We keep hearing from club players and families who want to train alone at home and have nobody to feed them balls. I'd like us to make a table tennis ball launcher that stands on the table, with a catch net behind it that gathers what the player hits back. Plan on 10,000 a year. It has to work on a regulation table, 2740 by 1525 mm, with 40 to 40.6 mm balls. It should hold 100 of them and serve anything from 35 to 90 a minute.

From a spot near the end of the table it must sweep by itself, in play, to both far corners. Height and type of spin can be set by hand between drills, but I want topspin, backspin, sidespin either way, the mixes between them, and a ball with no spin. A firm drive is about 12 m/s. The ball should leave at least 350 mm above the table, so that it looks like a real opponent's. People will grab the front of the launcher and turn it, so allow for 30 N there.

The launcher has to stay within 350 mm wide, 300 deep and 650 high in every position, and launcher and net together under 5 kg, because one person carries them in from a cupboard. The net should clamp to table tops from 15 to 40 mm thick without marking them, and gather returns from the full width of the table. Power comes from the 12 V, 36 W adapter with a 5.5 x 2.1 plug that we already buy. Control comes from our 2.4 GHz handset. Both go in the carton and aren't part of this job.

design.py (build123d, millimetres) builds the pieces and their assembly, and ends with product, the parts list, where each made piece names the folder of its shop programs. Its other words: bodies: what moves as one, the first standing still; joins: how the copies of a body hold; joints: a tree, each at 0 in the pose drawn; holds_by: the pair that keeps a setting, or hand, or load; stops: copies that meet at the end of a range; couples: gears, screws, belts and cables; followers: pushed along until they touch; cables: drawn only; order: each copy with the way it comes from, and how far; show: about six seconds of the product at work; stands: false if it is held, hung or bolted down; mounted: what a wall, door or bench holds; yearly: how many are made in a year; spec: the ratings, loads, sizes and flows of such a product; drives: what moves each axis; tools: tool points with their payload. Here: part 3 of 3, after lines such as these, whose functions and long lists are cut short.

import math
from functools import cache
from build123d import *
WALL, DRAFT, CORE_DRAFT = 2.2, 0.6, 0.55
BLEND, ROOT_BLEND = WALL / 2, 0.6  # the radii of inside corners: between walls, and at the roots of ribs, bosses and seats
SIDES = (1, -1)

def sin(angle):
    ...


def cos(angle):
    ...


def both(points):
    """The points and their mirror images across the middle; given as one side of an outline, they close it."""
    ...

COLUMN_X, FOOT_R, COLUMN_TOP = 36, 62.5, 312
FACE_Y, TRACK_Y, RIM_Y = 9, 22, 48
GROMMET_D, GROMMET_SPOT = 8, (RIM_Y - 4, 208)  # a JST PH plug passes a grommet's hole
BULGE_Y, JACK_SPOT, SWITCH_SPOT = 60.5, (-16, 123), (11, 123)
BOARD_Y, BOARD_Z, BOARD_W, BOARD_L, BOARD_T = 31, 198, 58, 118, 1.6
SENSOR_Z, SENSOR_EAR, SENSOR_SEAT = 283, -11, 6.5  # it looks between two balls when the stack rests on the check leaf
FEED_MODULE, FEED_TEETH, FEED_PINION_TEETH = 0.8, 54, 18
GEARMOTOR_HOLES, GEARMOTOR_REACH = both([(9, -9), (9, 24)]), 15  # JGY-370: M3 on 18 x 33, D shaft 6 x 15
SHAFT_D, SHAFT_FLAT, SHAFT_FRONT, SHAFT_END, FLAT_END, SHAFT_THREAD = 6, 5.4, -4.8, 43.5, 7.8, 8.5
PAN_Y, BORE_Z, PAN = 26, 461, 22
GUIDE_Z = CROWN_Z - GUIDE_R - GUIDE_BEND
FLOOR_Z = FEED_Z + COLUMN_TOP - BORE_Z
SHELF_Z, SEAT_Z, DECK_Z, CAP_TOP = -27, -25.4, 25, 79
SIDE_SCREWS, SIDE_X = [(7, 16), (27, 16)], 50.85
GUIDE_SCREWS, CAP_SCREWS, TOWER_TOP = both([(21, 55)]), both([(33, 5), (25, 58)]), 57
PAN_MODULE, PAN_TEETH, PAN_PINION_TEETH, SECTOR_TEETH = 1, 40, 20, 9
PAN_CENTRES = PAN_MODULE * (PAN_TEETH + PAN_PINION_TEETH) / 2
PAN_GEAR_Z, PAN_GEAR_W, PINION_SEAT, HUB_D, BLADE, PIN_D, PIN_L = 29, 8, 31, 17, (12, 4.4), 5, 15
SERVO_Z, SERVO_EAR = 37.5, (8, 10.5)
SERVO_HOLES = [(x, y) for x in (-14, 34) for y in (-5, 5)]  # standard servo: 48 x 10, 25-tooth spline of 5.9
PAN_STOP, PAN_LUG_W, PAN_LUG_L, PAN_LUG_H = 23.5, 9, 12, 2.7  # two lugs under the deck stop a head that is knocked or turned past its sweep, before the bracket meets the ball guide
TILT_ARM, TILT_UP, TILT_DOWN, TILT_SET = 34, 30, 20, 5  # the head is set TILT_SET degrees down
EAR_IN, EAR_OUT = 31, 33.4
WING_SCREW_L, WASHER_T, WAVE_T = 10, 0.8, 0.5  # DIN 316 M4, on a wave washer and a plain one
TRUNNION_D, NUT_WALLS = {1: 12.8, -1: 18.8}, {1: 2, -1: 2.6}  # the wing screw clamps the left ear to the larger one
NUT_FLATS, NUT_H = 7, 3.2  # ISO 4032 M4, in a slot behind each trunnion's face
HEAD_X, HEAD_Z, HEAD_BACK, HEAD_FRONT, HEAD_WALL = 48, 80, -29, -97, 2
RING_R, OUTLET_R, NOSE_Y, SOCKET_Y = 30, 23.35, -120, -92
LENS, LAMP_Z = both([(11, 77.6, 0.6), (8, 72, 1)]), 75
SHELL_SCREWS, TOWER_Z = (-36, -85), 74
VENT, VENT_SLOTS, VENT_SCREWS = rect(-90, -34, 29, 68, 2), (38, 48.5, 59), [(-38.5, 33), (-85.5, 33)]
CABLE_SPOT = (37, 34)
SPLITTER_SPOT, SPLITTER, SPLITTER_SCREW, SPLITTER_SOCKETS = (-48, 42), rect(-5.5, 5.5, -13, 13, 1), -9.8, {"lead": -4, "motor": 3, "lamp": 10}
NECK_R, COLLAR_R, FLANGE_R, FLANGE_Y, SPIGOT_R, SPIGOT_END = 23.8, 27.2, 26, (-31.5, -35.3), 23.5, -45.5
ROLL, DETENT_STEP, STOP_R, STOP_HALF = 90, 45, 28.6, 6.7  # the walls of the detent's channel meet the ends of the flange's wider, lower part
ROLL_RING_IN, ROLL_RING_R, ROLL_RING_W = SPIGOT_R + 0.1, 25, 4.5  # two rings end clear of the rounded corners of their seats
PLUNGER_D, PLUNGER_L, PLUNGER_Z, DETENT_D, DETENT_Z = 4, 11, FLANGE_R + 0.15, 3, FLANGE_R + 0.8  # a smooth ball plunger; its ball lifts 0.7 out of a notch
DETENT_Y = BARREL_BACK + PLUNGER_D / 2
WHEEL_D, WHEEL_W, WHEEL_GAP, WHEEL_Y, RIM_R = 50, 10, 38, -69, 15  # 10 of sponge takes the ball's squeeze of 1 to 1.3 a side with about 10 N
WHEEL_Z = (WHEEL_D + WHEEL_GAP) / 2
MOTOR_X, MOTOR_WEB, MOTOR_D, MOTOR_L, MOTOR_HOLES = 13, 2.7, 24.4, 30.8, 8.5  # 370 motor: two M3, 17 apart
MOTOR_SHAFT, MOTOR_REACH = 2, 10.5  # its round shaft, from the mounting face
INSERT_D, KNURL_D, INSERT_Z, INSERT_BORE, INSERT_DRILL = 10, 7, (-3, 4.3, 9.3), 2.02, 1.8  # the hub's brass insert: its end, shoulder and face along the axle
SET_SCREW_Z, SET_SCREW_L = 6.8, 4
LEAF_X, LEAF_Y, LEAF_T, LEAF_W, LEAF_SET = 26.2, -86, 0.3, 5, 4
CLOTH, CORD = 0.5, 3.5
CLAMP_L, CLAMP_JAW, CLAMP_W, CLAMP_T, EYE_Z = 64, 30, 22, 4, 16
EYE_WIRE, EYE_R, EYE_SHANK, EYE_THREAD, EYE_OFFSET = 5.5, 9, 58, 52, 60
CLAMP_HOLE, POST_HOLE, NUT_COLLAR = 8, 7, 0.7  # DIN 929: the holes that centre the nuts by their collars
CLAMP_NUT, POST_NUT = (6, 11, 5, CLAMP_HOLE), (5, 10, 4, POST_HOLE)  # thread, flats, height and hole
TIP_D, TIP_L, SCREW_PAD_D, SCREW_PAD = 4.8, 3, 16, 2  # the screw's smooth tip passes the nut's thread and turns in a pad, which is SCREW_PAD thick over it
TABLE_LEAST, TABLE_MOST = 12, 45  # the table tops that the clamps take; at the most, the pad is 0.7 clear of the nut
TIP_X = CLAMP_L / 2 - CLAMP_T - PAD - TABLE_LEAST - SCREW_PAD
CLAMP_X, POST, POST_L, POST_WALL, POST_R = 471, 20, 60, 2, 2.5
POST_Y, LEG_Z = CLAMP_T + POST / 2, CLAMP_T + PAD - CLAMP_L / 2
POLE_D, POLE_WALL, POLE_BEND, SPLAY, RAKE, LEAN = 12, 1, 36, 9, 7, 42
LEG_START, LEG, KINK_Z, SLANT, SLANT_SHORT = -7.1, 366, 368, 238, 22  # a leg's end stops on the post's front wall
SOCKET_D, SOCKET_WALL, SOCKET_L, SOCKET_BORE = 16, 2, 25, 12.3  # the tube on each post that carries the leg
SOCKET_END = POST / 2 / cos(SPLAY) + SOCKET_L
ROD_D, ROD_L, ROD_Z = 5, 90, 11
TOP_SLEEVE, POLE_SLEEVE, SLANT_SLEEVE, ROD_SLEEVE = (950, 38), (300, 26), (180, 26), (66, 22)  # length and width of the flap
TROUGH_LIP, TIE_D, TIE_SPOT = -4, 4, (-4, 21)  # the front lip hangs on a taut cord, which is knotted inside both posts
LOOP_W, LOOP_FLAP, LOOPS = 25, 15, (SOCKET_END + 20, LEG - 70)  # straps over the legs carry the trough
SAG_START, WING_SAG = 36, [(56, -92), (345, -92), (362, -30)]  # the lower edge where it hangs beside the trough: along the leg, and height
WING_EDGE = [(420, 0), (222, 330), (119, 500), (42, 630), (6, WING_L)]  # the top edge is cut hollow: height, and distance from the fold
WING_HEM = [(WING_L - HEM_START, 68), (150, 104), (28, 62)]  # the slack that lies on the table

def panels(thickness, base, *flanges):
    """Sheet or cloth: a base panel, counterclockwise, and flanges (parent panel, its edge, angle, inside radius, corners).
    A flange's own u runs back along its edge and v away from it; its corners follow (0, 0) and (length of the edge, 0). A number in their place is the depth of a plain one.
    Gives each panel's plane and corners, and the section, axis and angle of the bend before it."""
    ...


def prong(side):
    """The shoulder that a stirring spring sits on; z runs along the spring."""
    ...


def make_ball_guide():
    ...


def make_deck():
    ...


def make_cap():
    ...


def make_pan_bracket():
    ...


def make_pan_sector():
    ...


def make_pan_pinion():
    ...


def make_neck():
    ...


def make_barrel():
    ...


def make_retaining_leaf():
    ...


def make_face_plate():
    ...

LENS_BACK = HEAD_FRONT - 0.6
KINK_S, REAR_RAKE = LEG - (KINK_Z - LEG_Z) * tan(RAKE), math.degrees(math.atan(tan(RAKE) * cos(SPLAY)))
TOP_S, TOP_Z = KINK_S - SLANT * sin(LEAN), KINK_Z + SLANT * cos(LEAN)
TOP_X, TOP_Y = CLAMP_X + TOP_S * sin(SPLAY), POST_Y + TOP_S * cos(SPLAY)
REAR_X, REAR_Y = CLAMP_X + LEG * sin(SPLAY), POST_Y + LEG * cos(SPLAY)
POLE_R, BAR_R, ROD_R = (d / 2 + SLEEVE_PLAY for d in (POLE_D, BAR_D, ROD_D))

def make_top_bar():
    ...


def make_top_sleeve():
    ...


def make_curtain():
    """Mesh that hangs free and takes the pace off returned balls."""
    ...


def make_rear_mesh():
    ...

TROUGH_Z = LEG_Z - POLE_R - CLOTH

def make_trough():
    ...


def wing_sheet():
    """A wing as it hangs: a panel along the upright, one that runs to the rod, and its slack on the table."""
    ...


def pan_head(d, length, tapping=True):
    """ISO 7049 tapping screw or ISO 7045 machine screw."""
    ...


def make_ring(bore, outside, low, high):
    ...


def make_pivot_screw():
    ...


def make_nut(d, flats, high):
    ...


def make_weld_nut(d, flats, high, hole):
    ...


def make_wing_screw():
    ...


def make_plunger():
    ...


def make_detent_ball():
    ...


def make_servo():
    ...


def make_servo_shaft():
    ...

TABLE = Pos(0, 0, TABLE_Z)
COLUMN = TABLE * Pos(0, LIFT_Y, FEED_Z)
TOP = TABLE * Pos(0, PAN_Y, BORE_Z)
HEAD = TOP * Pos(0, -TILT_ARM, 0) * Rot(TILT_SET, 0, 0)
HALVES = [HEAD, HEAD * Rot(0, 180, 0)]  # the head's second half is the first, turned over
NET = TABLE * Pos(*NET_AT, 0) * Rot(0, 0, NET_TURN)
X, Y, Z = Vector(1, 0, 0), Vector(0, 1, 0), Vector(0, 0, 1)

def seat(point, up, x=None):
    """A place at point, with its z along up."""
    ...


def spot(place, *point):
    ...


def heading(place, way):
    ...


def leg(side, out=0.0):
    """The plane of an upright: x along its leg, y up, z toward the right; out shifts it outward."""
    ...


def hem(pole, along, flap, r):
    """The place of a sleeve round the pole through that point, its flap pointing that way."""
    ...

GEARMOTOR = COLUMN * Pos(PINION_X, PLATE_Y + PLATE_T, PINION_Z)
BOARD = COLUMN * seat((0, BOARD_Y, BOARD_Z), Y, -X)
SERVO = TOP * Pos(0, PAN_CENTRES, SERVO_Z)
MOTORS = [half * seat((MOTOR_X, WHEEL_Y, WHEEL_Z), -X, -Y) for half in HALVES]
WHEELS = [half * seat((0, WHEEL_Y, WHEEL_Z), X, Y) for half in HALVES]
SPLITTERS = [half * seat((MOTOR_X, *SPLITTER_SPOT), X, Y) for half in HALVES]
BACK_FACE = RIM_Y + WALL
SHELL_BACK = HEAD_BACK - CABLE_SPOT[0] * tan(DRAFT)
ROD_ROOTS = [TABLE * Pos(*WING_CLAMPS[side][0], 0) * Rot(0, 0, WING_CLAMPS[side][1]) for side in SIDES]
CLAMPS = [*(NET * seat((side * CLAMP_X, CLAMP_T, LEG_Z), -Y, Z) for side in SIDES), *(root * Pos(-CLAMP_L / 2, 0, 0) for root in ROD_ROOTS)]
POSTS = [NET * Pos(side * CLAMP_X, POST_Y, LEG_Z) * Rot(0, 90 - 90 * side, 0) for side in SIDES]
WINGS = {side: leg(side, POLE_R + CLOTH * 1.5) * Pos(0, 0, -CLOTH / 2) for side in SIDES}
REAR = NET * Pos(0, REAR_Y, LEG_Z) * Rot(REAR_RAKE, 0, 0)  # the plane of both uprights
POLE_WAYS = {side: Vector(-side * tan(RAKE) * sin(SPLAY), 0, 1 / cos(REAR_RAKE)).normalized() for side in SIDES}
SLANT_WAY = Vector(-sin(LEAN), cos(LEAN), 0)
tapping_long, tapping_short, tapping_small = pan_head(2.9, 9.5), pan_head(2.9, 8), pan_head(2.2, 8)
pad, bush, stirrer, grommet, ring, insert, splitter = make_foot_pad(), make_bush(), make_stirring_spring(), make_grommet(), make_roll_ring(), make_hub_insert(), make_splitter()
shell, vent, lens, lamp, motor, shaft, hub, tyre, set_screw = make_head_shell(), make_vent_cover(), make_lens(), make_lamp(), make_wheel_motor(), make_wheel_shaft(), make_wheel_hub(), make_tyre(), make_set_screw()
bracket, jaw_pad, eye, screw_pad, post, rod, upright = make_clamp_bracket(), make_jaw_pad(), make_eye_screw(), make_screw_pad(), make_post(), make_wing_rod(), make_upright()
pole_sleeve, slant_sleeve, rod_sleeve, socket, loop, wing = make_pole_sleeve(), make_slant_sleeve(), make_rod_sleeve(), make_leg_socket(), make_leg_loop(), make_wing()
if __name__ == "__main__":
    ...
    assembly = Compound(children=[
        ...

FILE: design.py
        TOP * make_ball_guide(),  # Ball guide-1
        TOP * make_deck(),  # Deck-1
        TOP * make_cap(),  # Cap-1
        *[TOP * Pos(x, y, GUIDE_Z + 2) * tapping_long for x, y in GUIDE_SCREWS],  # Top screw
        *[SERVO * Pos(x, y, SERVO_EAR[1]) * tapping_long for x, y in SERVO_HOLES],  # Top screw
        *[TOP * seat((x, y, TOWER_TOP - WALL), -Z) * tapping_long for x, y in CAP_SCREWS],  # Top screw
        *[TOP * seat((side * (SIDE_X + 0.02), y, z), X * side) * tapping_small for side in SIDES for y, z in SIDE_SCREWS],  # Small screw
        SERVO * make_servo(),  # Servo-1
        SERVO * make_servo_shaft(),  # Servo shaft-1
        TOP * Pos(0, PAN_CENTRES, 0) * make_pan_pinion(),  # Pan pinion-1
        TOP * seat((0, PAN_CENTRES, PINION_SEAT), -Z) * pan_head(3, 6, False),  # Drive screw-5
        TOP * make_pan_sector(),  # Pan sector-1
        TOP * make_pan_bracket(),  # Pan bracket-1
        HEAD * make_neck(),  # Neck-1
        *[HEAD * seat((side * (EAR_IN - wall), 0, 0), X * -side) * make_nut(4, NUT_FLATS, NUT_H) for side, wall in NUT_WALLS.items()],  # Tilt nut
        HEAD * seat((EAR_IN, 0, 0), X) * make_pivot_screw(),  # Pivot screw-1
        HEAD * seat((-EAR_OUT, 0, 0), -X) * make_ring(4.3, 9, 0, WASHER_T),  # Tilt washer-1
        HEAD * seat((-EAR_OUT - WASHER_T, 0, 0), -X) * make_ring(4.3, 9, 0, WAVE_T),  # Wave washer-1
        HEAD * seat((-EAR_OUT - WASHER_T - WAVE_T, 0, 0), -X, Z) * make_wing_screw(),  # Thumb screw-1
        *[HEAD * seat((0, FLANGE_Y[1] - ROOT_BLEND - 0.05 - k * ROLL_RING_W, 0), -Y) * ring for k in range(2)],  # Roll ring
        HEAD * make_barrel(),  # Barrel-1
        HEAD * Pos(0, DETENT_Y, DETENT_Z) * make_detent_ball(),  # Detent ball-1
        HEAD * Pos(0, DETENT_Y, PLUNGER_Z) * make_plunger(),  # Plunger-1
        HEAD * seat((LEAF_X, LEAF_Y, 0), X) * make_retaining_leaf(),  # Retaining leaf-1
        HEAD * seat((LEAF_X + LEAF_T, LEAF_Y, 0), X) * pan_head(2.2, 5),  # Leaf screw-2
        *[place * motor for place in MOTORS],  # Wheel motor
        *[place * shaft for place in MOTORS],  # Wheel shaft
        *[place * Pos(0, k * MOTOR_HOLES, MOTOR_WEB) * pan_head(3, 6, False) for place in MOTORS for k in SIDES],  # Motor screw
        *[place * splitter for place in SPLITTERS],  # Splitter
        *[place * Pos(0, SPLITTER_SCREW, 1.6) * tapping_small for place in SPLITTERS],  # Splitter screw
        *[place * insert for place in WHEELS],  # Hub insert
        *[place * hub for place in WHEELS],  # Wheel hub
        *[place * tyre for place in WHEELS],  # Tyre
        *[place * seat((-MOTOR_SHAFT / 2 - SET_SCREW_L, 0, SET_SCREW_Z), -X) * set_screw for place in WHEELS],  # Set screw
        HEAD * make_face_plate(),  # Face plate-1
        *[half * lens for half in HALVES],  # Lens
        *[half * seat((0, LENS_BACK, LAMP_Z), -Y) * lamp for half in HALVES],  # Lamp
        *[half * shell for half in HALVES],  # Head shell
        *[half * seat((2.4, y, TOWER_Z), X) * tapping_long for half in HALVES for y in SHELL_SCREWS],  # Shell screw
        *[half * vent for half in HALVES],  # Vent cover
        *[half * seat((HEAD_X + 2, y, z), X) * tapping_small for half in HALVES for y, z in VENT_SCREWS],  # Small screw
        *[place * bracket for place in CLAMPS],  # Clamp bracket
        *[place * seat((CLAMP_T - CLAMP_L / 2, 0, EYE_Z), X) * make_weld_nut(*CLAMP_NUT) for place in CLAMPS],  # Clamp nut
        *[place * seat((CLAMP_L / 2 - CLAMP_T, 0, CLAMP_JAW - 11), -X) * jaw_pad for place in CLAMPS],  # Jaw pad
        *[place * Pos(TIP_X, 0, EYE_Z) * eye for place in CLAMPS],  # Eye screw
        *[place * Pos(TIP_X, 0, EYE_Z) * screw_pad for place in CLAMPS],  # Screw pad
        *[place * post for place in POSTS],  # Post
        *[place * Rot(0, 0, -SPLAY) * seat((0, SOCKET_END - SOCKET_L, 0), Y) * socket for place in POSTS],  # Leg socket
        *[place * seat((POST / 2, 0, 0), X) * make_weld_nut(*POST_NUT) for place in POSTS],  # Post nut
        *[place * seat((POLE_D / 2 / cos(SPLAY) + 0.3 + 10, 0, 0), X) * pan_head(5, 10, False) for place in POSTS],  # Post screw
        *[root * Pos(0, 0, ROD_Z) * rod for root in ROD_ROOTS],  # Wing rod
        *[leg(side) * upright for side in SIDES],  # Upright
        NET * seat((0, TOP_Y, TOP_Z), X.cross(Vector(0, -cos(SPLAY) * sin(LEAN), cos(LEAN)))) * make_top_bar(),  # Top bar-1
        NET * hem((0, TOP_Y, TOP_Z), -X, -Z, BAR_R) * make_top_sleeve(),  # Top sleeve-1
        *[REAR * hem(X * (side * REAR_X) + way * (58 + POLE_SLEEVE[0] / 2), way * -side, way.cross(Y) * side, POLE_R) * pole_sleeve for side, way in POLE_WAYS.items()],  # Pole sleeve
        *[leg(side) * hem(Vector(KINK_S, KINK_Z) + SLANT_WAY * (18 + SLANT_SLEEVE[0] / 2), SLANT_WAY * -side, Z.cross(SLANT_WAY), POLE_R) * slant_sleeve for side in SIDES],  # Slant sleeve
        *[root * hem((4 + ROD_SLEEVE[0] / 2, 0, ROD_Z), X * -side, Y * side, ROD_R) * rod_sleeve for side, root in zip(SIDES, ROD_ROOTS)],  # Rod sleeve
        NET * seat((0, TOP_Y - BAR_R - CLOTH, 0), -Y) * make_curtain(),  # Curtain-1
        REAR * seat((0, POLE_R + 2 * CLOTH, 0), -Y) * make_rear_mesh(),  # Rear mesh-1
        NET * Pos(0, 0, TROUGH_Z) * make_trough(),  # Trough-1
        *[leg(side) * seat((along, LEG_Z - POLE_R, 0), Y, Z * side) * loop for side in SIDES for along in LOOPS],  # Leg loop
        WINGS[-1] * wing,  # Left wing-1
        WINGS[1] * wing,  # Right wing-1
    ])


# ---------------------------------------------------------------- Product
def copies(name, first, last=None):
    return [f"{name}-{k}" for k in range(first, (last or first) + 1)]


def put(names, way=None, travel=30, place=Location(), **more):
    step = {"put": [names] if isinstance(names, str) else names, **more}
    return step if way is None else {**step, "from": heading(place, way), "travel": travel}


def made(name, material, finish, **more):
    return {name: {"folder": name.lower().replace(" ", "_"), "material": material, "finish": finish, **more}}


def tapped(d, pitch, start, end, male=False):
    return {"male": male, "d": d, "pitch": pitch, "from": list(start), "to": list(end)}


def cable(d, finish, *points):
    """points: (body, place, point, direction)."""
    return {"d": d, "finish": finish, "through": [[body, spot(place, *point), heading(place, Vector(way).normalized())] for body, place, point, way in points]}


def on_board(name, pin=0):
    """The end of a lead in its socket; pin counts half pitches from the middle."""
    x, y = SOCKETS[name]
    return ("frame", BOARD, (x - HALF_PITCHES.get(name, 1.25) * pin, y, BOARD_T), (0, 0, -1))


def in_splitter(k, name, pole=0):
    """The end of a lead in its socket in the head."""
    return ("head", SPLITTERS[k], (pole, SPLITTER_SOCKETS[name], 3), (0, 0, 1))


def head_lead(k, side, *loop):
    """Two cores in a sheath, with a plug and a moulded grommet at each end: from a splitter, out of the head, in a slack loop and into the column."""
    half, (x, z) = HALVES[k], CABLE_SPOT
    return cable(2.6, "black rubber", in_splitter(k, "lead"), ("head", half, (x - 11, SPLITTER_SPOT[0], z + 3.5), (1, 0, -0.2)), ("head", half, (x, SHELL_BACK - 6, z), (0, 1, 0)),
                 ("head", half, (x, SHELL_BACK + 5, z), (0, 1, 0)), *(("frame", TABLE, point, way) for point, way in loop),
                 ("frame", COLUMN, (side * (COLUMN_X + 6), *GROMMET_SPOT), (-side, 0, 0)), ("frame", COLUMN, (side * (COLUMN_X - 4), *GROMMET_SPOT), (-side, 0, 0)), on_board(("upper wheel", "lower wheel")[k]))


def motor_lead(k, pole):
    """From a splitter to a terminal of its motor; the front one passes over the motor's rear bearing."""
    half, x = HALVES[k], MOTOR_X + MOTOR_L + 2
    over = [("head", half, (x, WHEEL_Y + 6, WHEEL_Z + 6), (0, -1, 0.1)), ("head", half, (x, WHEEL_Y - 4, WHEEL_Z + 6), (0, -1, -0.2))] * (pole < 0)
    return cable(1, CORES[pole], in_splitter(k, "motor", pole), ("head", half, (x - 8, SPLITTER_SPOT[0] + pole, WHEEL_Z + 2 - pole), (1, -0.1, 0)), *over, ("head", half, (x, WHEEL_Y + 9 * pole, WHEEL_Z + 1), (0, -1, -0.6)))


def lamp_lead(k, pole):
    """From a splitter to its lamp."""
    half = HALVES[k]
    return cable(1, CORES[pole], in_splitter(k, "lamp", pole), ("head", half, (28 + pole, -55, 58 + pole), (0.1, -1, 0.5)), ("head", half, (25 + pole, -78, 63 + pole), (-0.4, -1, 0.1)),
                 ("head", half, (14, -91 + pole, 67), (-1, -0.2, 0.3)), ("head", half, (0.6 * pole, LENS_BACK + 2.5, LAMP_Z), (-0.3, -1, 0.6)))


def lip_cord():
    """It runs in the hem of the trough's front lip, and through a hole into each post."""
    y, z = CLAMP_T + CORD / 2 + 0.1, LEG_Z + TIE_SPOT[1]
    half = [(CLAMP_X - 40, y, z), (CLAMP_X - POST / 2 - 2, POST_Y + TIE_SPOT[0], z), (CLAMP_X - POST / 2 + POST_WALL + 1, POST_Y + TIE_SPOT[0], z)]
    return cable(CORD, "black cloth", *(("frame", NET, point, X) for point in sorted(both(half))))


def binding(side, face, *runs):
    """The cord along a wing's free edge, on one face of the mesh. runs: (panel, its corners in turn)."""
    found, points = panels(*wing_sheet()), []
    for panel, corners in runs:
        plane, spots, _ = found[panel]
        for a, b in zip(corners, corners[1:]):
            a, b = (plane.from_local_coords((*spots[k], CLOTH / 2 + face * (CLOTH + CORD / 2))) for k in (a, b))
            points += [("frame", WINGS[side], tuple(a + (b - a) * share), b - a) for share in (0.12, 0.88)]
    return cable(CORD, "black cloth", *points)


BLACK, MESH, STEEL = "#2b2b2d plastic", "black clear mesh", "black paint"
CORES = {1: "red plastic", -1: "black plastic"}
WHEEL_MOTOR = "RK-370 DC motor 12 V 11 W, 16000 rpm, shaft 2 x 10.5, with suppression capacitor and JST PH lead"
FEED_MOTOR = "JGY-370 worm gear motor 12 V 4 W, 90 rpm, D shaft 6 x 15"
PLUNGER = "smooth spring plunger 4 x 11, ball 3, stroke 0.9, 6 to 10 N"
PAN_SERVO = "MG996R standard servo 5 V, 0.9 N m"
SOCKETS = {"supply": (11, -53), "switch": (-10, -53), "feed": (0.5, -53), "upper wheel": (-23, 10), "lower wheel": (23, 10), "servo": (-7, 53), "sensor": (7, 53)}  # on the board
HALF_PITCHES = {"switch": 2.5, "feed": 1}  # the switch takes the outer ways of a JST XA of 3, the feed a JST PH; the supply has an XA of 2 and the others an XH, all at 2.5
SHOT = heading(HEAD, -Y)
CLAMP_TURNS = 360 * (TABLE_MOST - TABLE_LEAST)
CLAMP_NAMES = ["right rear clamp", "left rear clamp", "right wing clamp", "left wing clamp"]

product = {
    "name": "Z3 table tennis robot with catch net",
    "yearly": 10000,
    "pieces": {
        **made("Box", "ABS", BLACK), **made("Foot pad", "rubber NR", "black rubber"), **made("Column", "ABS", BLACK), **made("Gear cover", "ABS", BLACK), **made("Back cover", "ABS", BLACK),
        **made("Pickup cover", "PC", "clear"), **made("Lift tube", "PC", "clear"),
        **made("Rotor", "acetal (POM)", "#a8161c plastic"), **made("Stirring fork", "TPU", "#a8161c rubber"), **made("Stirring spring", "stainless steel 304", "stainless steel"),
        **made("Rotor shaft", "free-cutting steel 11SMnPb30", "blackened steel", threads=[tapped(3, 0.5, (0, SHAFT_FRONT, 0), (0, SHAFT_FRONT + SHAFT_THREAD, 0))]),
        **made("Bush", "acetal (POM)", "white plastic"), **made("Feed gear", "PA6", "white plastic"), **made("Feed pinion", "acetal (POM)", "white plastic"),
        **made("Feed plate", "galvanised steel DX51D", "zinc steel"), **made("Board", "FR4", "green"),
        **made("Housing", "ABS", BLACK), **made("Ball guide", "ABS", BLACK), **made("Deck", "ABS", BLACK), **made("Cap", "ABS", BLACK),
        **made("Pan bracket", "PA6-GF30", BLACK), **made("Pan sector", "PA6", "white plastic"), **made("Pan pinion", "acetal (POM)", "white plastic"),
        **made("Neck", "ABS", BLACK), **made("Roll ring", "PTFE", "white plastic"), **made("Barrel", "ABS", BLACK),
        **made("Check leaf", "stainless spring steel 301", "stainless steel", flexible=True), **made("Retaining leaf", "stainless spring steel 301", "stainless steel", flexible=True),
        **made("Hub insert", "brass C360", "brass", threads=[tapped(3, 0.5, (-INSERT_D / 2, 0, SET_SCREW_Z), (0, 0, SET_SCREW_Z))]), **made("Wheel hub", "PA6", "white plastic"), **made("Tyre", "foam", "#d8552c foam"),
        **made("Face plate", "ABS", "#484b50 plastic"), **made("Lens", "PC", "white plastic"), **made("Head shell", "ABS", "#38383a plastic"), **made("Vent cover", "ABS", "#38383a plastic"),
        **made("Clamp bracket", "structural steel S355", STEEL),
        **made("Jaw pad", "rubber NR", "black rubber"),
        **made("Eye screw", "cold-heading steel C10C", "zinc steel", threads=[tapped(6, 1, (-TIP_L, 0, 0), (-EYE_THREAD, 0, 0), True)]),
        **made("Screw pad", "TPU", "black rubber"),
        **made("Post", "mild steel S235", STEEL), **made("Leg socket", "mild steel S235", STEEL), **made("Wing rod", "mild steel S235", STEEL), **made("Upright", "mild steel S235", STEEL), **made("Top bar", "mild steel S235", STEEL),
        **made("Top sleeve", "fabric", "black cloth"), **made("Pole sleeve", "fabric", "black cloth"), **made("Slant sleeve", "fabric", "black cloth"), **made("Rod sleeve", "fabric", "black cloth"),
        **made("Trough", "fabric", "#303030 cloth"), **made("Leg loop", "fabric", "black cloth"), **made("Curtain", "fabric", MESH), **made("Rear mesh", "fabric", MESH),
        **made("Left wing", "fabric", MESH, folder="wing"), **made("Right wing", "fabric", MESH, folder="wing"),
        "Wheel motor": {"bought": WHEEL_MOTOR, "finish": "zinc steel", "material": "steel", "grams": 50, "threads": [tapped(3, 0.5, (0, k * MOTOR_HOLES, 0), (0, k * MOTOR_HOLES, -4)) for k in SIDES]},
        "Wheel shaft": {"bought": WHEEL_MOTOR, "finish": "steel", "material": "steel", "grams": 1.3},
        "Gearmotor": {"bought": FEED_MOTOR, "finish": "zinc steel", "material": "steel", "grams": 150, "threads": [tapped(3, 0.5, (x, 0, z), (x, 6, z)) for x, z in GEARMOTOR_HOLES]},
        "Gearmotor shaft": {"bought": FEED_MOTOR, "finish": "steel", "material": "steel", "grams": 5},
        "Servo": {"bought": PAN_SERVO, "finish": "black plastic", "material": "plastic", "grams": 52},
        "Servo shaft": {"bought": PAN_SERVO, "finish": "brass", "material": "brass", "grams": 3, "threads": [tapped(3, 0.5, (0, 0, -4), (0, 0, 3))]},
        "Shot sensor": {"bought": "reflective infrared sensor 5 V 20 mA with lead", "finish": "black plastic", "material": "plastic", "grams": 2},

        "Lamp": {"bought": "wired 3 mm LED 12 V 10 mA with series resistor and JST PH plug", "finish": "white plastic", "material": "plastic", "grams": 0.3},
        "Jack": {"bought": "JACK 5.5x2.1"}, "Jack nut": {"bought": "ISO4035 M8x1"}, "Switch": {"bought": "SWITCH rocker"},
        "Grommet": {"bought": "rubber strain-relief grommet for an 8 mm hole, moulded on its lead", "finish": "black rubber", "material": "rubber", "grams": 0.4},
        "Splitter": {"bought": "JST PH splitter board, three 2-pin sockets, 2 A", "finish": "white plastic", "material": "plastic", "grams": 1.4},
        "Plunger": {"bought": PLUNGER, "finish": "stainless steel", "material": "steel", "grams": 0.7},
        "Detent ball": {"bought": PLUNGER, "finish": "steel", "material": "steel", "grams": 0.1},
        "Pivot screw": {"bought": "DIN 923 shoulder screw M4, shoulder 5.5 x 2.5", "finish": "zinc steel", "material": "steel", "grams": 2, "threads": [tapped(4, 0.7, (0, 0, 0), (0, 0, -5), True)]},
        "Clamp nut": {"bought": "DIN 929 weld nut M6", "finish": STEEL, "material": "steel", "grams": 3, "threads": [tapped(6, 1, (0, 0, -NUT_COLLAR), (0, 0, CLAMP_NUT[2] - NUT_COLLAR))]},
        "Post nut": {"bought": "DIN 929 weld nut M5", "finish": STEEL, "material": "steel", "grams": 2, "threads": [tapped(5, 0.8, (0, 0, -NUT_COLLAR), (0, 0, POST_NUT[2] - NUT_COLLAR))]},
        "Thumb screw": {"bought": "DIN 316 wing screw M4x10", "finish": "nickel", "material": "steel", "grams": 4, "threads": [tapped(4, 0.7, (0, 0, 0), (0, 0, -WING_SCREW_L), True)]},
        **{name: {"bought": size} for name, size in {
            "Column screw": "TAPPING 2.9x9.5", "Top screw": "TAPPING 2.9x9.5", "Shell screw": "TAPPING 2.9x9.5", "Board screw": "TAPPING 2.9x8", "Small screw": "TAPPING 2.2x8", "Leaf screw": "TAPPING 2.2x5",
            "Hanger screw": "TAPPING 4.2x25", "Rotor screw": "ISO7045 M3x8", "Drive screw": "ISO7045 M3x6", "Motor screw": "ISO7045 M3x6", "Post screw": "ISO7045 M5x10",
            "Splitter screw": "TAPPING 2.2x8", "Set screw": "ISO4026 M3x4", "Tilt nut": "ISO4032 M4", "Tilt washer": "ISO7089 M4", "Wave washer": "DIN137 M4", "Cross pin": "ISO2338 2.5x12", "Clip": "DIN6799 5"}.items()},
    },
    "bodies": {
        "frame": [],
        "rotor": ["Rotor-1", "Stirring fork-1", *copies("Stirring spring", 1, 2), "Rotor screw-1", "Rotor shaft-1", "Cross pin-1", "Clip-1", "Feed gear-1"],
        "feed pinion": ["Gearmotor shaft-1", "Feed pinion-1"],
        "pan pinion": ["Servo shaft-1", "Pan pinion-1", "Drive screw-5"],
        "bracket": ["Pan bracket-1", "Pan sector-1"],
        "neck": ["Neck-1", *copies("Tilt nut", 1, 2), "Tilt washer-1", "Wave washer-1", "Pivot screw-1", "Thumb screw-1"],
        "head": ["Barrel-1", *copies("Roll ring", 1, 2), "Plunger-1", "Retaining leaf-1", "Leaf screw-2", *copies("Wheel motor", 1, 2), *copies("Motor screw", 1, 4), "Face plate-1", *copies("Lens", 1, 2), *copies("Lamp", 1, 2),
                 *copies("Splitter", 1, 2), *copies("Splitter screw", 1, 2), *copies("Head shell", 1, 2), *copies("Shell screw", 1, 4), *copies("Vent cover", 1, 2), *copies("Small screw", 5, 8), *copies("Grommet", 3, 4)],
        "detent ball": ["Detent ball-1"],
        **{name: [f"Wheel shaft-{k}", f"Hub insert-{k}", f"Wheel hub-{k}", f"Tyre-{k}", f"Set screw-{k}"] for k, name in ((1, "upper wheel"), (2, "lower wheel"))},
        **{name: [f"Eye screw-{k}", f"Screw pad-{k}"] for k, name in enumerate(CLAMP_NAMES, 1)},
    },
    # Screws in metal threads (motors, servo, rotor shaft, the hubs' brass inserts, pivot nut) have a locking patch
    "joins": [
        *([pad, "Box-1", "glue"] for pad in copies("Foot pad", 1, 4)),
        *([f"{name}-{k}", f"Clamp bracket-{k}", how] for name, how in (("Clamp nut", "weld"), ("Jaw pad", "glue")) for k in range(1, 5)),  # the nuts are projection welded
        *([f"Screw pad-{k}", f"Eye screw-{k}", "press"] for k in range(1, 5)),  # a light grip: the screw turns in its pad once that bears on the table
        ["Cross pin-1", "Rotor shaft-1", "press"],
        ["Bush-1", "Column-1", "press"], ["Bush-2", "Feed plate-1", "press"], ["Feed pinion-1", "Gearmotor shaft-1", "press"],  # light fits: rotor and gear shut in the bushes' flanges, column and plate the pinion
        ["Switch-1", "Back cover-1", "press"],  # it snaps in by the barbs of its case
        ["Stirring fork-1", "Rotor-1", "press"], *([name, "Stirring fork-1", "press"] for name in copies("Stirring spring", 1, 2)),  # the springs are screwed on, and their coils bite into the pegs
        *([name, "Trough-1", "sew"] for name in copies("Leg loop", 1, 4)),
        *(join for k in (1, 2) for join in (
            [f"Wheel hub-{k}", f"Hub insert-{k}", "overmould"], [f"Tyre-{k}", f"Wheel hub-{k}", "overmould"], [f"Lens-{k}", "Face plate-1", "glue"], [f"Lamp-{k}", f"Lens-{k}", "glue"],
            [f"Post-{k}", f"Clamp bracket-{k}", "weld"], [f"Leg socket-{k}", f"Post-{k}", "weld"], [f"Wing rod-{k}", f"Clamp bracket-{k + 2}", "weld"],  # MIG fillets
            [f"Post nut-{k}", f"Post-{k}", "weld"],
            ["Rear mesh-1", f"Pole sleeve-{k}", "sew"], *([("Right wing-1", "Left wing-1")[k - 1], other, "sew"] for other in (f"Slant sleeve-{k}", f"Rod sleeve-{k}", "Trough-1")))),
        ["Curtain-1", "Top sleeve-1", "sew"], ["Rear mesh-1", "Top sleeve-1", "sew"], ["Rear mesh-1", "Trough-1", "sew"],
    ],
    "joints": [
        {"name": "feed", "type": "hinge", "on": "frame", "moves": "rotor", "at": spot(COLUMN, 0, FACE_Y, 0), "axis": [0, -1, 0]},
        {"name": "feed motor", "type": "hinge", "on": "frame", "moves": "feed pinion", "at": spot(GEARMOTOR, 0, 0, 0), "axis": [0, -1, 0]},
        {"name": "pan", "type": "hinge", "on": "frame", "moves": "bracket", "at": spot(TOP, 0, 0, 0), "axis": [0, 0, 1], "range": [-PAN, PAN]},
        {"name": "pan servo", "type": "hinge", "on": "frame", "moves": "pan pinion", "at": spot(SERVO, 0, 0, 0), "axis": [0, 0, 1]},
        {"name": "tilt", "type": "hinge", "on": "bracket", "moves": "neck", "at": spot(HEAD, 0, 0, 0), "axis": [-1, 0, 0], "range": [TILT_SET - TILT_DOWN, TILT_SET + TILT_UP], "holds_by": ["Neck-1", "Pan bracket-1"]},
        {"name": "roll", "type": "hinge", "on": "neck", "moves": "head", "at": spot(HEAD, 0, DETENT_Y, 0), "axis": SHOT, "range": [-ROLL, ROLL], "holds_by": ["Detent ball-1", "Neck-1"]},
        {"name": "detent", "type": "slide", "on": "head", "moves": "detent ball", "at": spot(HEAD, 0, DETENT_Y, DETENT_Z), "axis": heading(HEAD, Z), "range": [0, 0.8]},
        *({"name": name, "type": "hinge", "on": "head", "moves": name, "at": spot(place, 0, 0, 0), "axis": heading(place, Z)} for name, place in zip(("upper wheel", "lower wheel"), MOTORS)),
        *({"name": name, "type": "screw", "on": "frame", "moves": name, "at": spot(place, -CLAMP_L / 2, 0, EYE_Z), "axis": heading(place, X), "pitch": 1, "range": [-CLAMP_TURNS, 0]} for name, place in zip(CLAMP_NAMES, CLAMPS)),
    ],
    "stops": [*({"joint": "tilt", "at": at, "between": ["Neck-1", "Pan bracket-1"]} for at in (TILT_SET - TILT_DOWN, TILT_SET + TILT_UP)), *({"joint": "roll", "at": at, "between": ["Barrel-1", "Neck-1"]} for at in (-ROLL, ROLL)),
              *({"joint": "pan", "at": at, "between": ["Pan bracket-1", "Deck-1"]} for at in (-PAN_STOP, PAN_STOP))],
    "couples": [{"follows": "feed motor", "drive": "feed", "ratio": -FEED_TEETH / FEED_PINION_TEETH, "between": ["Feed pinion-1", "Feed gear-1"]},
                {"follows": "pan servo", "drive": "pan", "ratio": -PAN_TEETH / PAN_PINION_TEETH, "between": ["Pan pinion-1", "Pan sector-1"]}],
    "followers": [{"joint": "detent", "between": ["Detent ball-1", "Neck-1"], "toward": -1}],
    # Nine of ten pockets fill, so four pockets at 10 to 25 rpm serve 35 to 90 balls a minute. The check leaf keeps the stack up, so each ball passes the sensor once; the controller counts them, hurries past an empty pocket, and backs the rotor off a jam.
    # Tyres of 50 at 15,300 rpm would run at 40 m/s; the controller caps them at 25 m/s, or 9,550 rpm. The sponge grips up to about 14 m/s; faster it slips, and the ball leaves at 18 m/s at most. The current limits set the peaks: 0.5 A for the feed, 1.6 A for a wheel.
    "drives": [{"joint": "feed", "by": ["Gearmotor-1", "Gearmotor shaft-1"], "rated": 0.43, "peak": 0.9, "speed": 150, "brake": False},
               {"joint": "pan", "by": ["Servo-1", "Servo shaft-1"], "rated": 0.5, "peak": 1.6, "speed": 160, "brake": False},
               *({"joint": name, "by": [f"Wheel motor-{k}", f"Wheel shaft-{k}"], "rated": 0.005, "peak": 0.0105, "speed": 57300, "brake": False} for k, name in ((1, "upper wheel"), (2, "lower wheel")))],
    "tools": [{"on": "Face plate-1", "at": spot(HEAD, 0, NOSE_Y, 0), "payload_kg": 0.0027}],
    # Supply: an outside adapter (100 to 240 V, 36 W) gives 12 V, 3 A to the jack; lead to J1, rocker switch on J2, then fuse F1. The switch cuts every drive; the robot has no stop button.
    # Control: start, stop, both wheel speeds, rate and sweep come by radio from the handset (2.4 GHz, two AA cells), which like the adapter is packed with the robot
    # 12 V: upper and lower wheel motor with their lamps, 0.9 A each, from MOSFETs Q1 and Q2 by J4 and J5, the two outside loops and the splitters in the head; feed gearmotor, 0.3 A, from H-bridge U4 (limit 0.5 A) by J3.
    # Shunts R9 and R10 give the controller each wheel's current: it holds that to 1.6 A, and cuts a wheel that draws over 1.2 A for 2 s. Resettable fuses F2 and F3 (1.1 A) back it up.
    # 5 V, 3 A from converter U1: pan servo by J6 (its potentiometer is the encoder), 1.7 A as it reverses; shot sensor by J7; buzzer by Q3. 3.3 V, 50 mA from U2: controller U3 and 2.4 GHz radio U5.
    # The wheels start one after the other while feed and servo rest: 1.6 + 0.9 = 2.5 A at 12 V. In play 2 x 0.9 + 0.3 + 0.9 (the 5 V rail) = 3 A at most; the servo waits while the feed clears a jam. While a stiff feed draws up to 0.5 A, the controller holds each wheel to 0.8 A.
    # Supply, switch and feed each have a plug that fits no other socket; the two wheels share one pin-out, and so do servo and sensor.
    "cables": [
        head_lead(0, 1, ((76, 14, 468), (0.65, 0.45, -0.5)), ((116, 54, 412), (0.2, 0.35, -1)), ((115, 86, 330), (-0.4, 0.3, -1)), ((74, 99, 298), (-1, 0.1, -0.15))),
        head_lead(1, -1, ((-78, 10, 412), (-0.75, 0.55, -0.35)), ((-128, 55, 370), (-0.5, 0.55, -0.7)), ((-144, 88, 310), (0.3, 0.3, -1)), ((-95, 99, 302), (1, 0, 0))),
        *(lead(k, pole) for lead in (motor_lead, lamp_lead) for k in range(2) for pole in SIDES),
        *(cable(1.6, CORES[pole], ("frame", COLUMN, (JACK_SPOT[0] + 2.4 * pole, BACK_FACE - 13, JACK_SPOT[1] + 1.5), (0, -0.2, 1)), ("frame", COLUMN, (-12.5 + 1.6 * pole, 42, 137), (0.2, 0.3, 1)), on_board("supply", pole)) for pole in SIDES),
        *(cable(1.6, CORES[1], ("frame", COLUMN, (SWITCH_SPOT[0] + 3.5 * pole, 36, SWITCH_SPOT[1] + 2.4), (0, 0.3, 1)), ("frame", COLUMN, (11 + 2 * pole, 42, 137), (0, 0.3, 1)), on_board("switch", pole)) for pole in SIDES),
        *(cable(1.3, CORES[pole], ("frame", GEARMOTOR, (9 * pole, 10.75, 34.5 + MOTOR_L), (0.4 - 0.4 * pole, -0.2, 1)), ("frame", COLUMN, (-3.5 + pole, 43, 121), (0, 0, 1)), ("frame", COLUMN, (pole - 1, 43, 136), (0.1, -0.1, 1)), on_board("feed", pole)) for pole in SIDES),
        *(cable(1.2, finish, ("frame", SERVO, (-10.1, 1.3 * k, 32), (-1, 0, 0)), ("frame", TOP, (-20 + 1.3 * k, 42, 66), (0.2, 1, -0.3)), ("frame", TOP, (-3 + 1.3 * k, 63, 48), (0.3, 0.4, -1)), ("frame", TOP, (1.3 * k, 66.5, DECK_Z), (0, 0, -1)),
                ("frame", TOP, (1.3 * k, 70, FLOOR_Z), (0, 0, -1)), ("frame", COLUMN, (7 + 2 * k, 42, 262), (0, 0, -1)), on_board("servo", 2 * k)) for k, finish in ((1, "brown plastic"), (0, CORES[1]), (-1, "orange plastic"))),
        *(cable(1, finish, ("frame", COLUMN, (-2 + 1.2 * k, TRACK_Y + WALL + SENSOR_SEAT + 1.5, SENSOR_Z), (0, 1, 0)), ("frame", COLUMN, (-6 + 2 * k, 41, 266), (-0.2, 0, -1)), on_board("sensor", 2 * k)) for k, finish in ((1, CORES[-1]), (0, CORES[1]), (-1, "yellow plastic"))),
        lip_cord(),
        *(binding(side, -1, (0, (-2, -1)), (1, range(1, len(WING_EDGE) + 1))) for side in SIDES),
        *(binding(side, side, (0, range(2, len(WING_SAG) + 2))) for side in SIDES),
        *(binding(side, 1, (2, range(2, len(WING_HEM) + 2))) for side in SIDES),
    ],
    "order": [
        {"group": "head", "steps": [
            put("Barrel-1"), put("Retaining leaf-1", X, 20, HEAD), put("Leaf screw-2", X, 15, HEAD),
            *(step for k, half in enumerate(HALVES, 1) for step in (
                {"group": f"wheel {k}", "steps": [put(f"Hub insert-{k}"), put(f"Wheel hub-{k}", -X, 20, half), put(f"Tyre-{k}", -X, 20, half)]},
                put(f"@wheel {k}", Z, 50, half), put([f"Wheel motor-{k}", f"Wheel shaft-{k}"], X, 35, half), put(copies("Motor screw", 2 * k - 1, 2 * k), -X, 30, half), put(f"Set screw-{k}", -Y, 30, half),
                put(f"Splitter-{k}", X, 35, half), put(f"Splitter screw-{k}", X, 35, half))),
            put("Roll ring-2", Y, 20, HEAD), put("Roll ring-1", Y, 20, HEAD),
            {"group": "neck", "steps": [put("Neck-1"), put(copies("Tilt nut", 1, 2), Y, 15, HEAD)]}, put("@neck", Y, 25, HEAD),
            put(["Plunger-1", "Detent ball-1"], path=[heading(HEAD, Y * 8), heading(HEAD, Z * 25)]),
            {"group": "face", "steps": [put("Face plate-1"), put(copies("Lens", 1, 2), -Y, 15, HEAD), put(copies("Lamp", 1, 2), Y, 15, HEAD)]}, put("@face", -Y, 20, HEAD),
            *(step for k, half in enumerate(HALVES, 1) for step in (put(f"Head shell-{k}", X, 55, half), put(f"Grommet-{k + 2}", Y, 10, half))),
            *(step for k, half in enumerate(HALVES, 1) for step in (
                put(copies("Shell screw", 2 * k - 1, 2 * k), X, 60, half), put(f"Vent cover-{k}", X, 10, half), put(copies("Small screw", 2 * k + 3, 2 * k + 4), X, 15, half))),
            put("Pan bracket-1", Y, 30), put("Pivot screw-1", X, 15),
            {"group": "tilt lock", "steps": [put("Thumb screw-1"), put("Wave washer-1", X, 15), put("Tilt washer-1", X, 15)]}, put("@tilt lock", -X, 15)]},
        {"group": "pan drive", "steps": [
            put("Deck-1"), put("Pan sector-1", Z, 45),
            {"group": "servo", "steps": [put(["Servo-1", "Servo shaft-1"]), put("Pan pinion-1", -Z, 10), put("Drive screw-5", -Z, 10)]}, put("@servo", Z, 35),
            put(copies("Top screw", 3, 6), Z, 40), put("Cap-1", Z, 55), put(copies("Top screw", 7, 10), -Z, 45)]},
        {"group": "column", "steps": [
            put("Column-1"), put("Bush-1", -Y, 45), put("Check leaf-1", Y, 40), put("Leaf screw-1", Y, 30),
            {"group": "shaft", "steps": [put("Rotor shaft-1"), put("Cross pin-1", X, 15)]}, put("@shaft", Y, 60), put("Feed gear-1", Y, 30),
            {"group": "feed drive", "steps": [put("Feed plate-1"), put("Bush-2", -Y, 15), put(["Gearmotor-1", "Gearmotor shaft-1"], Y, 15), put(copies("Drive screw", 1, 4), -Y, 10), put("Feed pinion-1", -Y, 15)]},
            put("@feed drive", Y, 30), put(copies("Column screw", 9, 12), Y, 30), put("Clip-1", path=[[0, 0, -10], [0, 15, 0]]),
            put("Rotor-1", -Y, 35), put("Rotor screw-1", -Y, 35), put("Pickup cover-1", -Y, 45), put("Lift tube-1", -Y, 45), put(copies("Column screw", 1, 8), -Y, 40),
            {"group": "stirrer", "steps": [put("Stirring fork-1"), *(put(f"Stirring spring-{k}", prong(side).z_dir, 20) for k, side in enumerate(SIDES, 1))]}, put("@stirrer", -Y, 20),
            put("Board-1", Y, 25), put("Shot sensor-1", Y, 30), put(copies("Board screw", 1, 5), Y, 30), put(copies("Grommet", 1, 2), Y, 15),
            {"group": "housing", "steps": [put("Housing-1"), put("Ball guide-1", Z, 60), put(copies("Top screw", 1, 2), Z, 70)]}, put("@housing", Z, 45), put(copies("Column screw", 13, 16), Y, 30),
            put("@head", Z, 120), put("@pan drive", Z, 40), put(copies("Small screw", 1, 2), X, 15), put(copies("Small screw", 3, 4), -X, 15),
            put("Gear cover-1", Y, 25), put(copies("Column screw", 17, 18), Y, 20),
            {"group": "back", "steps": [put("Back cover-1"), put(["Jack-1", "Switch-1"], Y, 25), put("Jack nut-1", -Y, 15)]}, put("@back", Y, 25), put(copies("Column screw", 19, 22), Y, 20)]},
        {"group": "launcher", "steps": [put("Box-1"), put(copies("Foot pad", 1, 4), -Z, 10), put("@column", Z, 160), put(copies("Hanger screw", 1, 2), -Y, 35)]},
        {"group": "net", "steps": [
            {"group": "cloth", "steps": [
                put("Rear mesh-1"), put("Top sleeve-1", -Y, 40, NET), put("Curtain-1", -Y, 40, NET), put(copies("Pole sleeve", 1, 2), -Y, 40, NET),
                {"group": "trough", "steps": [put("Trough-1"), put(copies("Leg loop", 1, 4), Z, 65)]}, put("@trough", -Z, 60, NET),
                *(step for k, side in enumerate(SIDES, 1) for step in (
                    {"group": f"wing {k}", "steps": [put(("Right wing-1", "Left wing-1")[k - 1]), put(f"Slant sleeve-{k}", Z * -side, 30, leg(side)), put(f"Rod sleeve-{k}", -Z, 15)]}, put(f"@wing {k}", Z * side, 60, leg(side))))]},
            put("@cloth"), put("Top bar-1", along="Top sleeve-1"),
            *(step for k, side in enumerate(SIDES, 1) for step in (
                put(f"Upright-{k}", along=f"Pole sleeve-{k}"),
                {"group": f"rear clamp {k}", "steps": [
                    put(f"Clamp bracket-{k}"), put(f"Clamp nut-{k}", X, 10, CLAMPS[k - 1]), put(f"Post-{k}", Y, 20, NET), put(f"Leg socket-{k}", X, 20, leg(side)), put(f"Post nut-{k}", X * side, 10, NET),
                    put(f"Jaw pad-{k}", Z, 35, CLAMPS[k - 1]), put(f"Eye screw-{k}", -X, 70, CLAMPS[k - 1]), put(f"Screw pad-{k}", path=[heading(CLAMPS[k - 1], X * 7), heading(CLAMPS[k - 1], Z * 30)])]}, put(f"@rear clamp {k}", -X, 50, leg(side)), put(f"Post screw-{k}", X * side, 15, NET),
                {"group": f"wing clamp {k}", "steps": [
                    put(f"Clamp bracket-{k + 2}"), put(f"Clamp nut-{k + 2}", X, 10, CLAMPS[k + 1]), put(f"Wing rod-{k}", X, 20, CLAMPS[k + 1]), put(f"Jaw pad-{k + 2}", Z, 35), put(f"Eye screw-{k + 2}", -X, 70, CLAMPS[k + 1]), put(f"Screw pad-{k + 2}", path=[heading(CLAMPS[k + 1], X * 7), heading(CLAMPS[k + 1], Z * 30)])]}, put(f"@wing clamp {k}", -X, 100, CLAMPS[k + 1])))]},
        put("@net"), put("@launcher", Z, 600),
    ],
    "show": [
        {"move": {"upper wheel": 720, "lower wheel": 720, "feed": 90}, "seconds": 0.8, "steady": True},
        {"move": {"upper wheel": 1620, "lower wheel": 1620, "feed": 200, "pan": PAN}, "seconds": 1},
        {"move": {"upper wheel": 2700, "lower wheel": 2700, "feed": 360, "pan": -PAN}, "seconds": 1.2},
        {"move": {"tilt": TILT_SET + TILT_UP}, "seconds": 0.6},
        {"move": {"upper wheel": 3600, "lower wheel": 3600, "feed": 450, "pan": PAN}, "seconds": 0.9},
        {"move": {"roll": ROLL, "tilt": -10}, "seconds": 0.9},
        {"move": {"upper wheel": 4320, "lower wheel": 4320, "feed": 540, "pan": -PAN / 2}, "seconds": 0.7},
        {"move": {"roll": 0, "tilt": 0, "pan": 0}, "seconds": 1},
    ],
    "stands": False,
    "mounted": [*copies("Foot pad", 1, 4), *copies("Jaw pad", 1, 2), *copies("Clamp bracket", 3, 4)],  # only the rear clamps grip the table: the launcher stands loose on its pads, and the wing clamps lie on it until they are screwed to its sides
    "spec": {"grams": 4000, "volts": 12, "watts": 36, "loads": [{"joint": "feed", "newton_metres": 0.9}, {"joint": "pan", "newton_metres": 0.5}, {"joint": "tilt", "newtons": 30}, {"joint": "roll", "newton_metres": 3},
                                                                {"on": "Face plate-1", "newtons": 4, "way": [0, 0, -1], "at": spot(HEAD, 0, NOSE_Y, RING_R)}]},
}
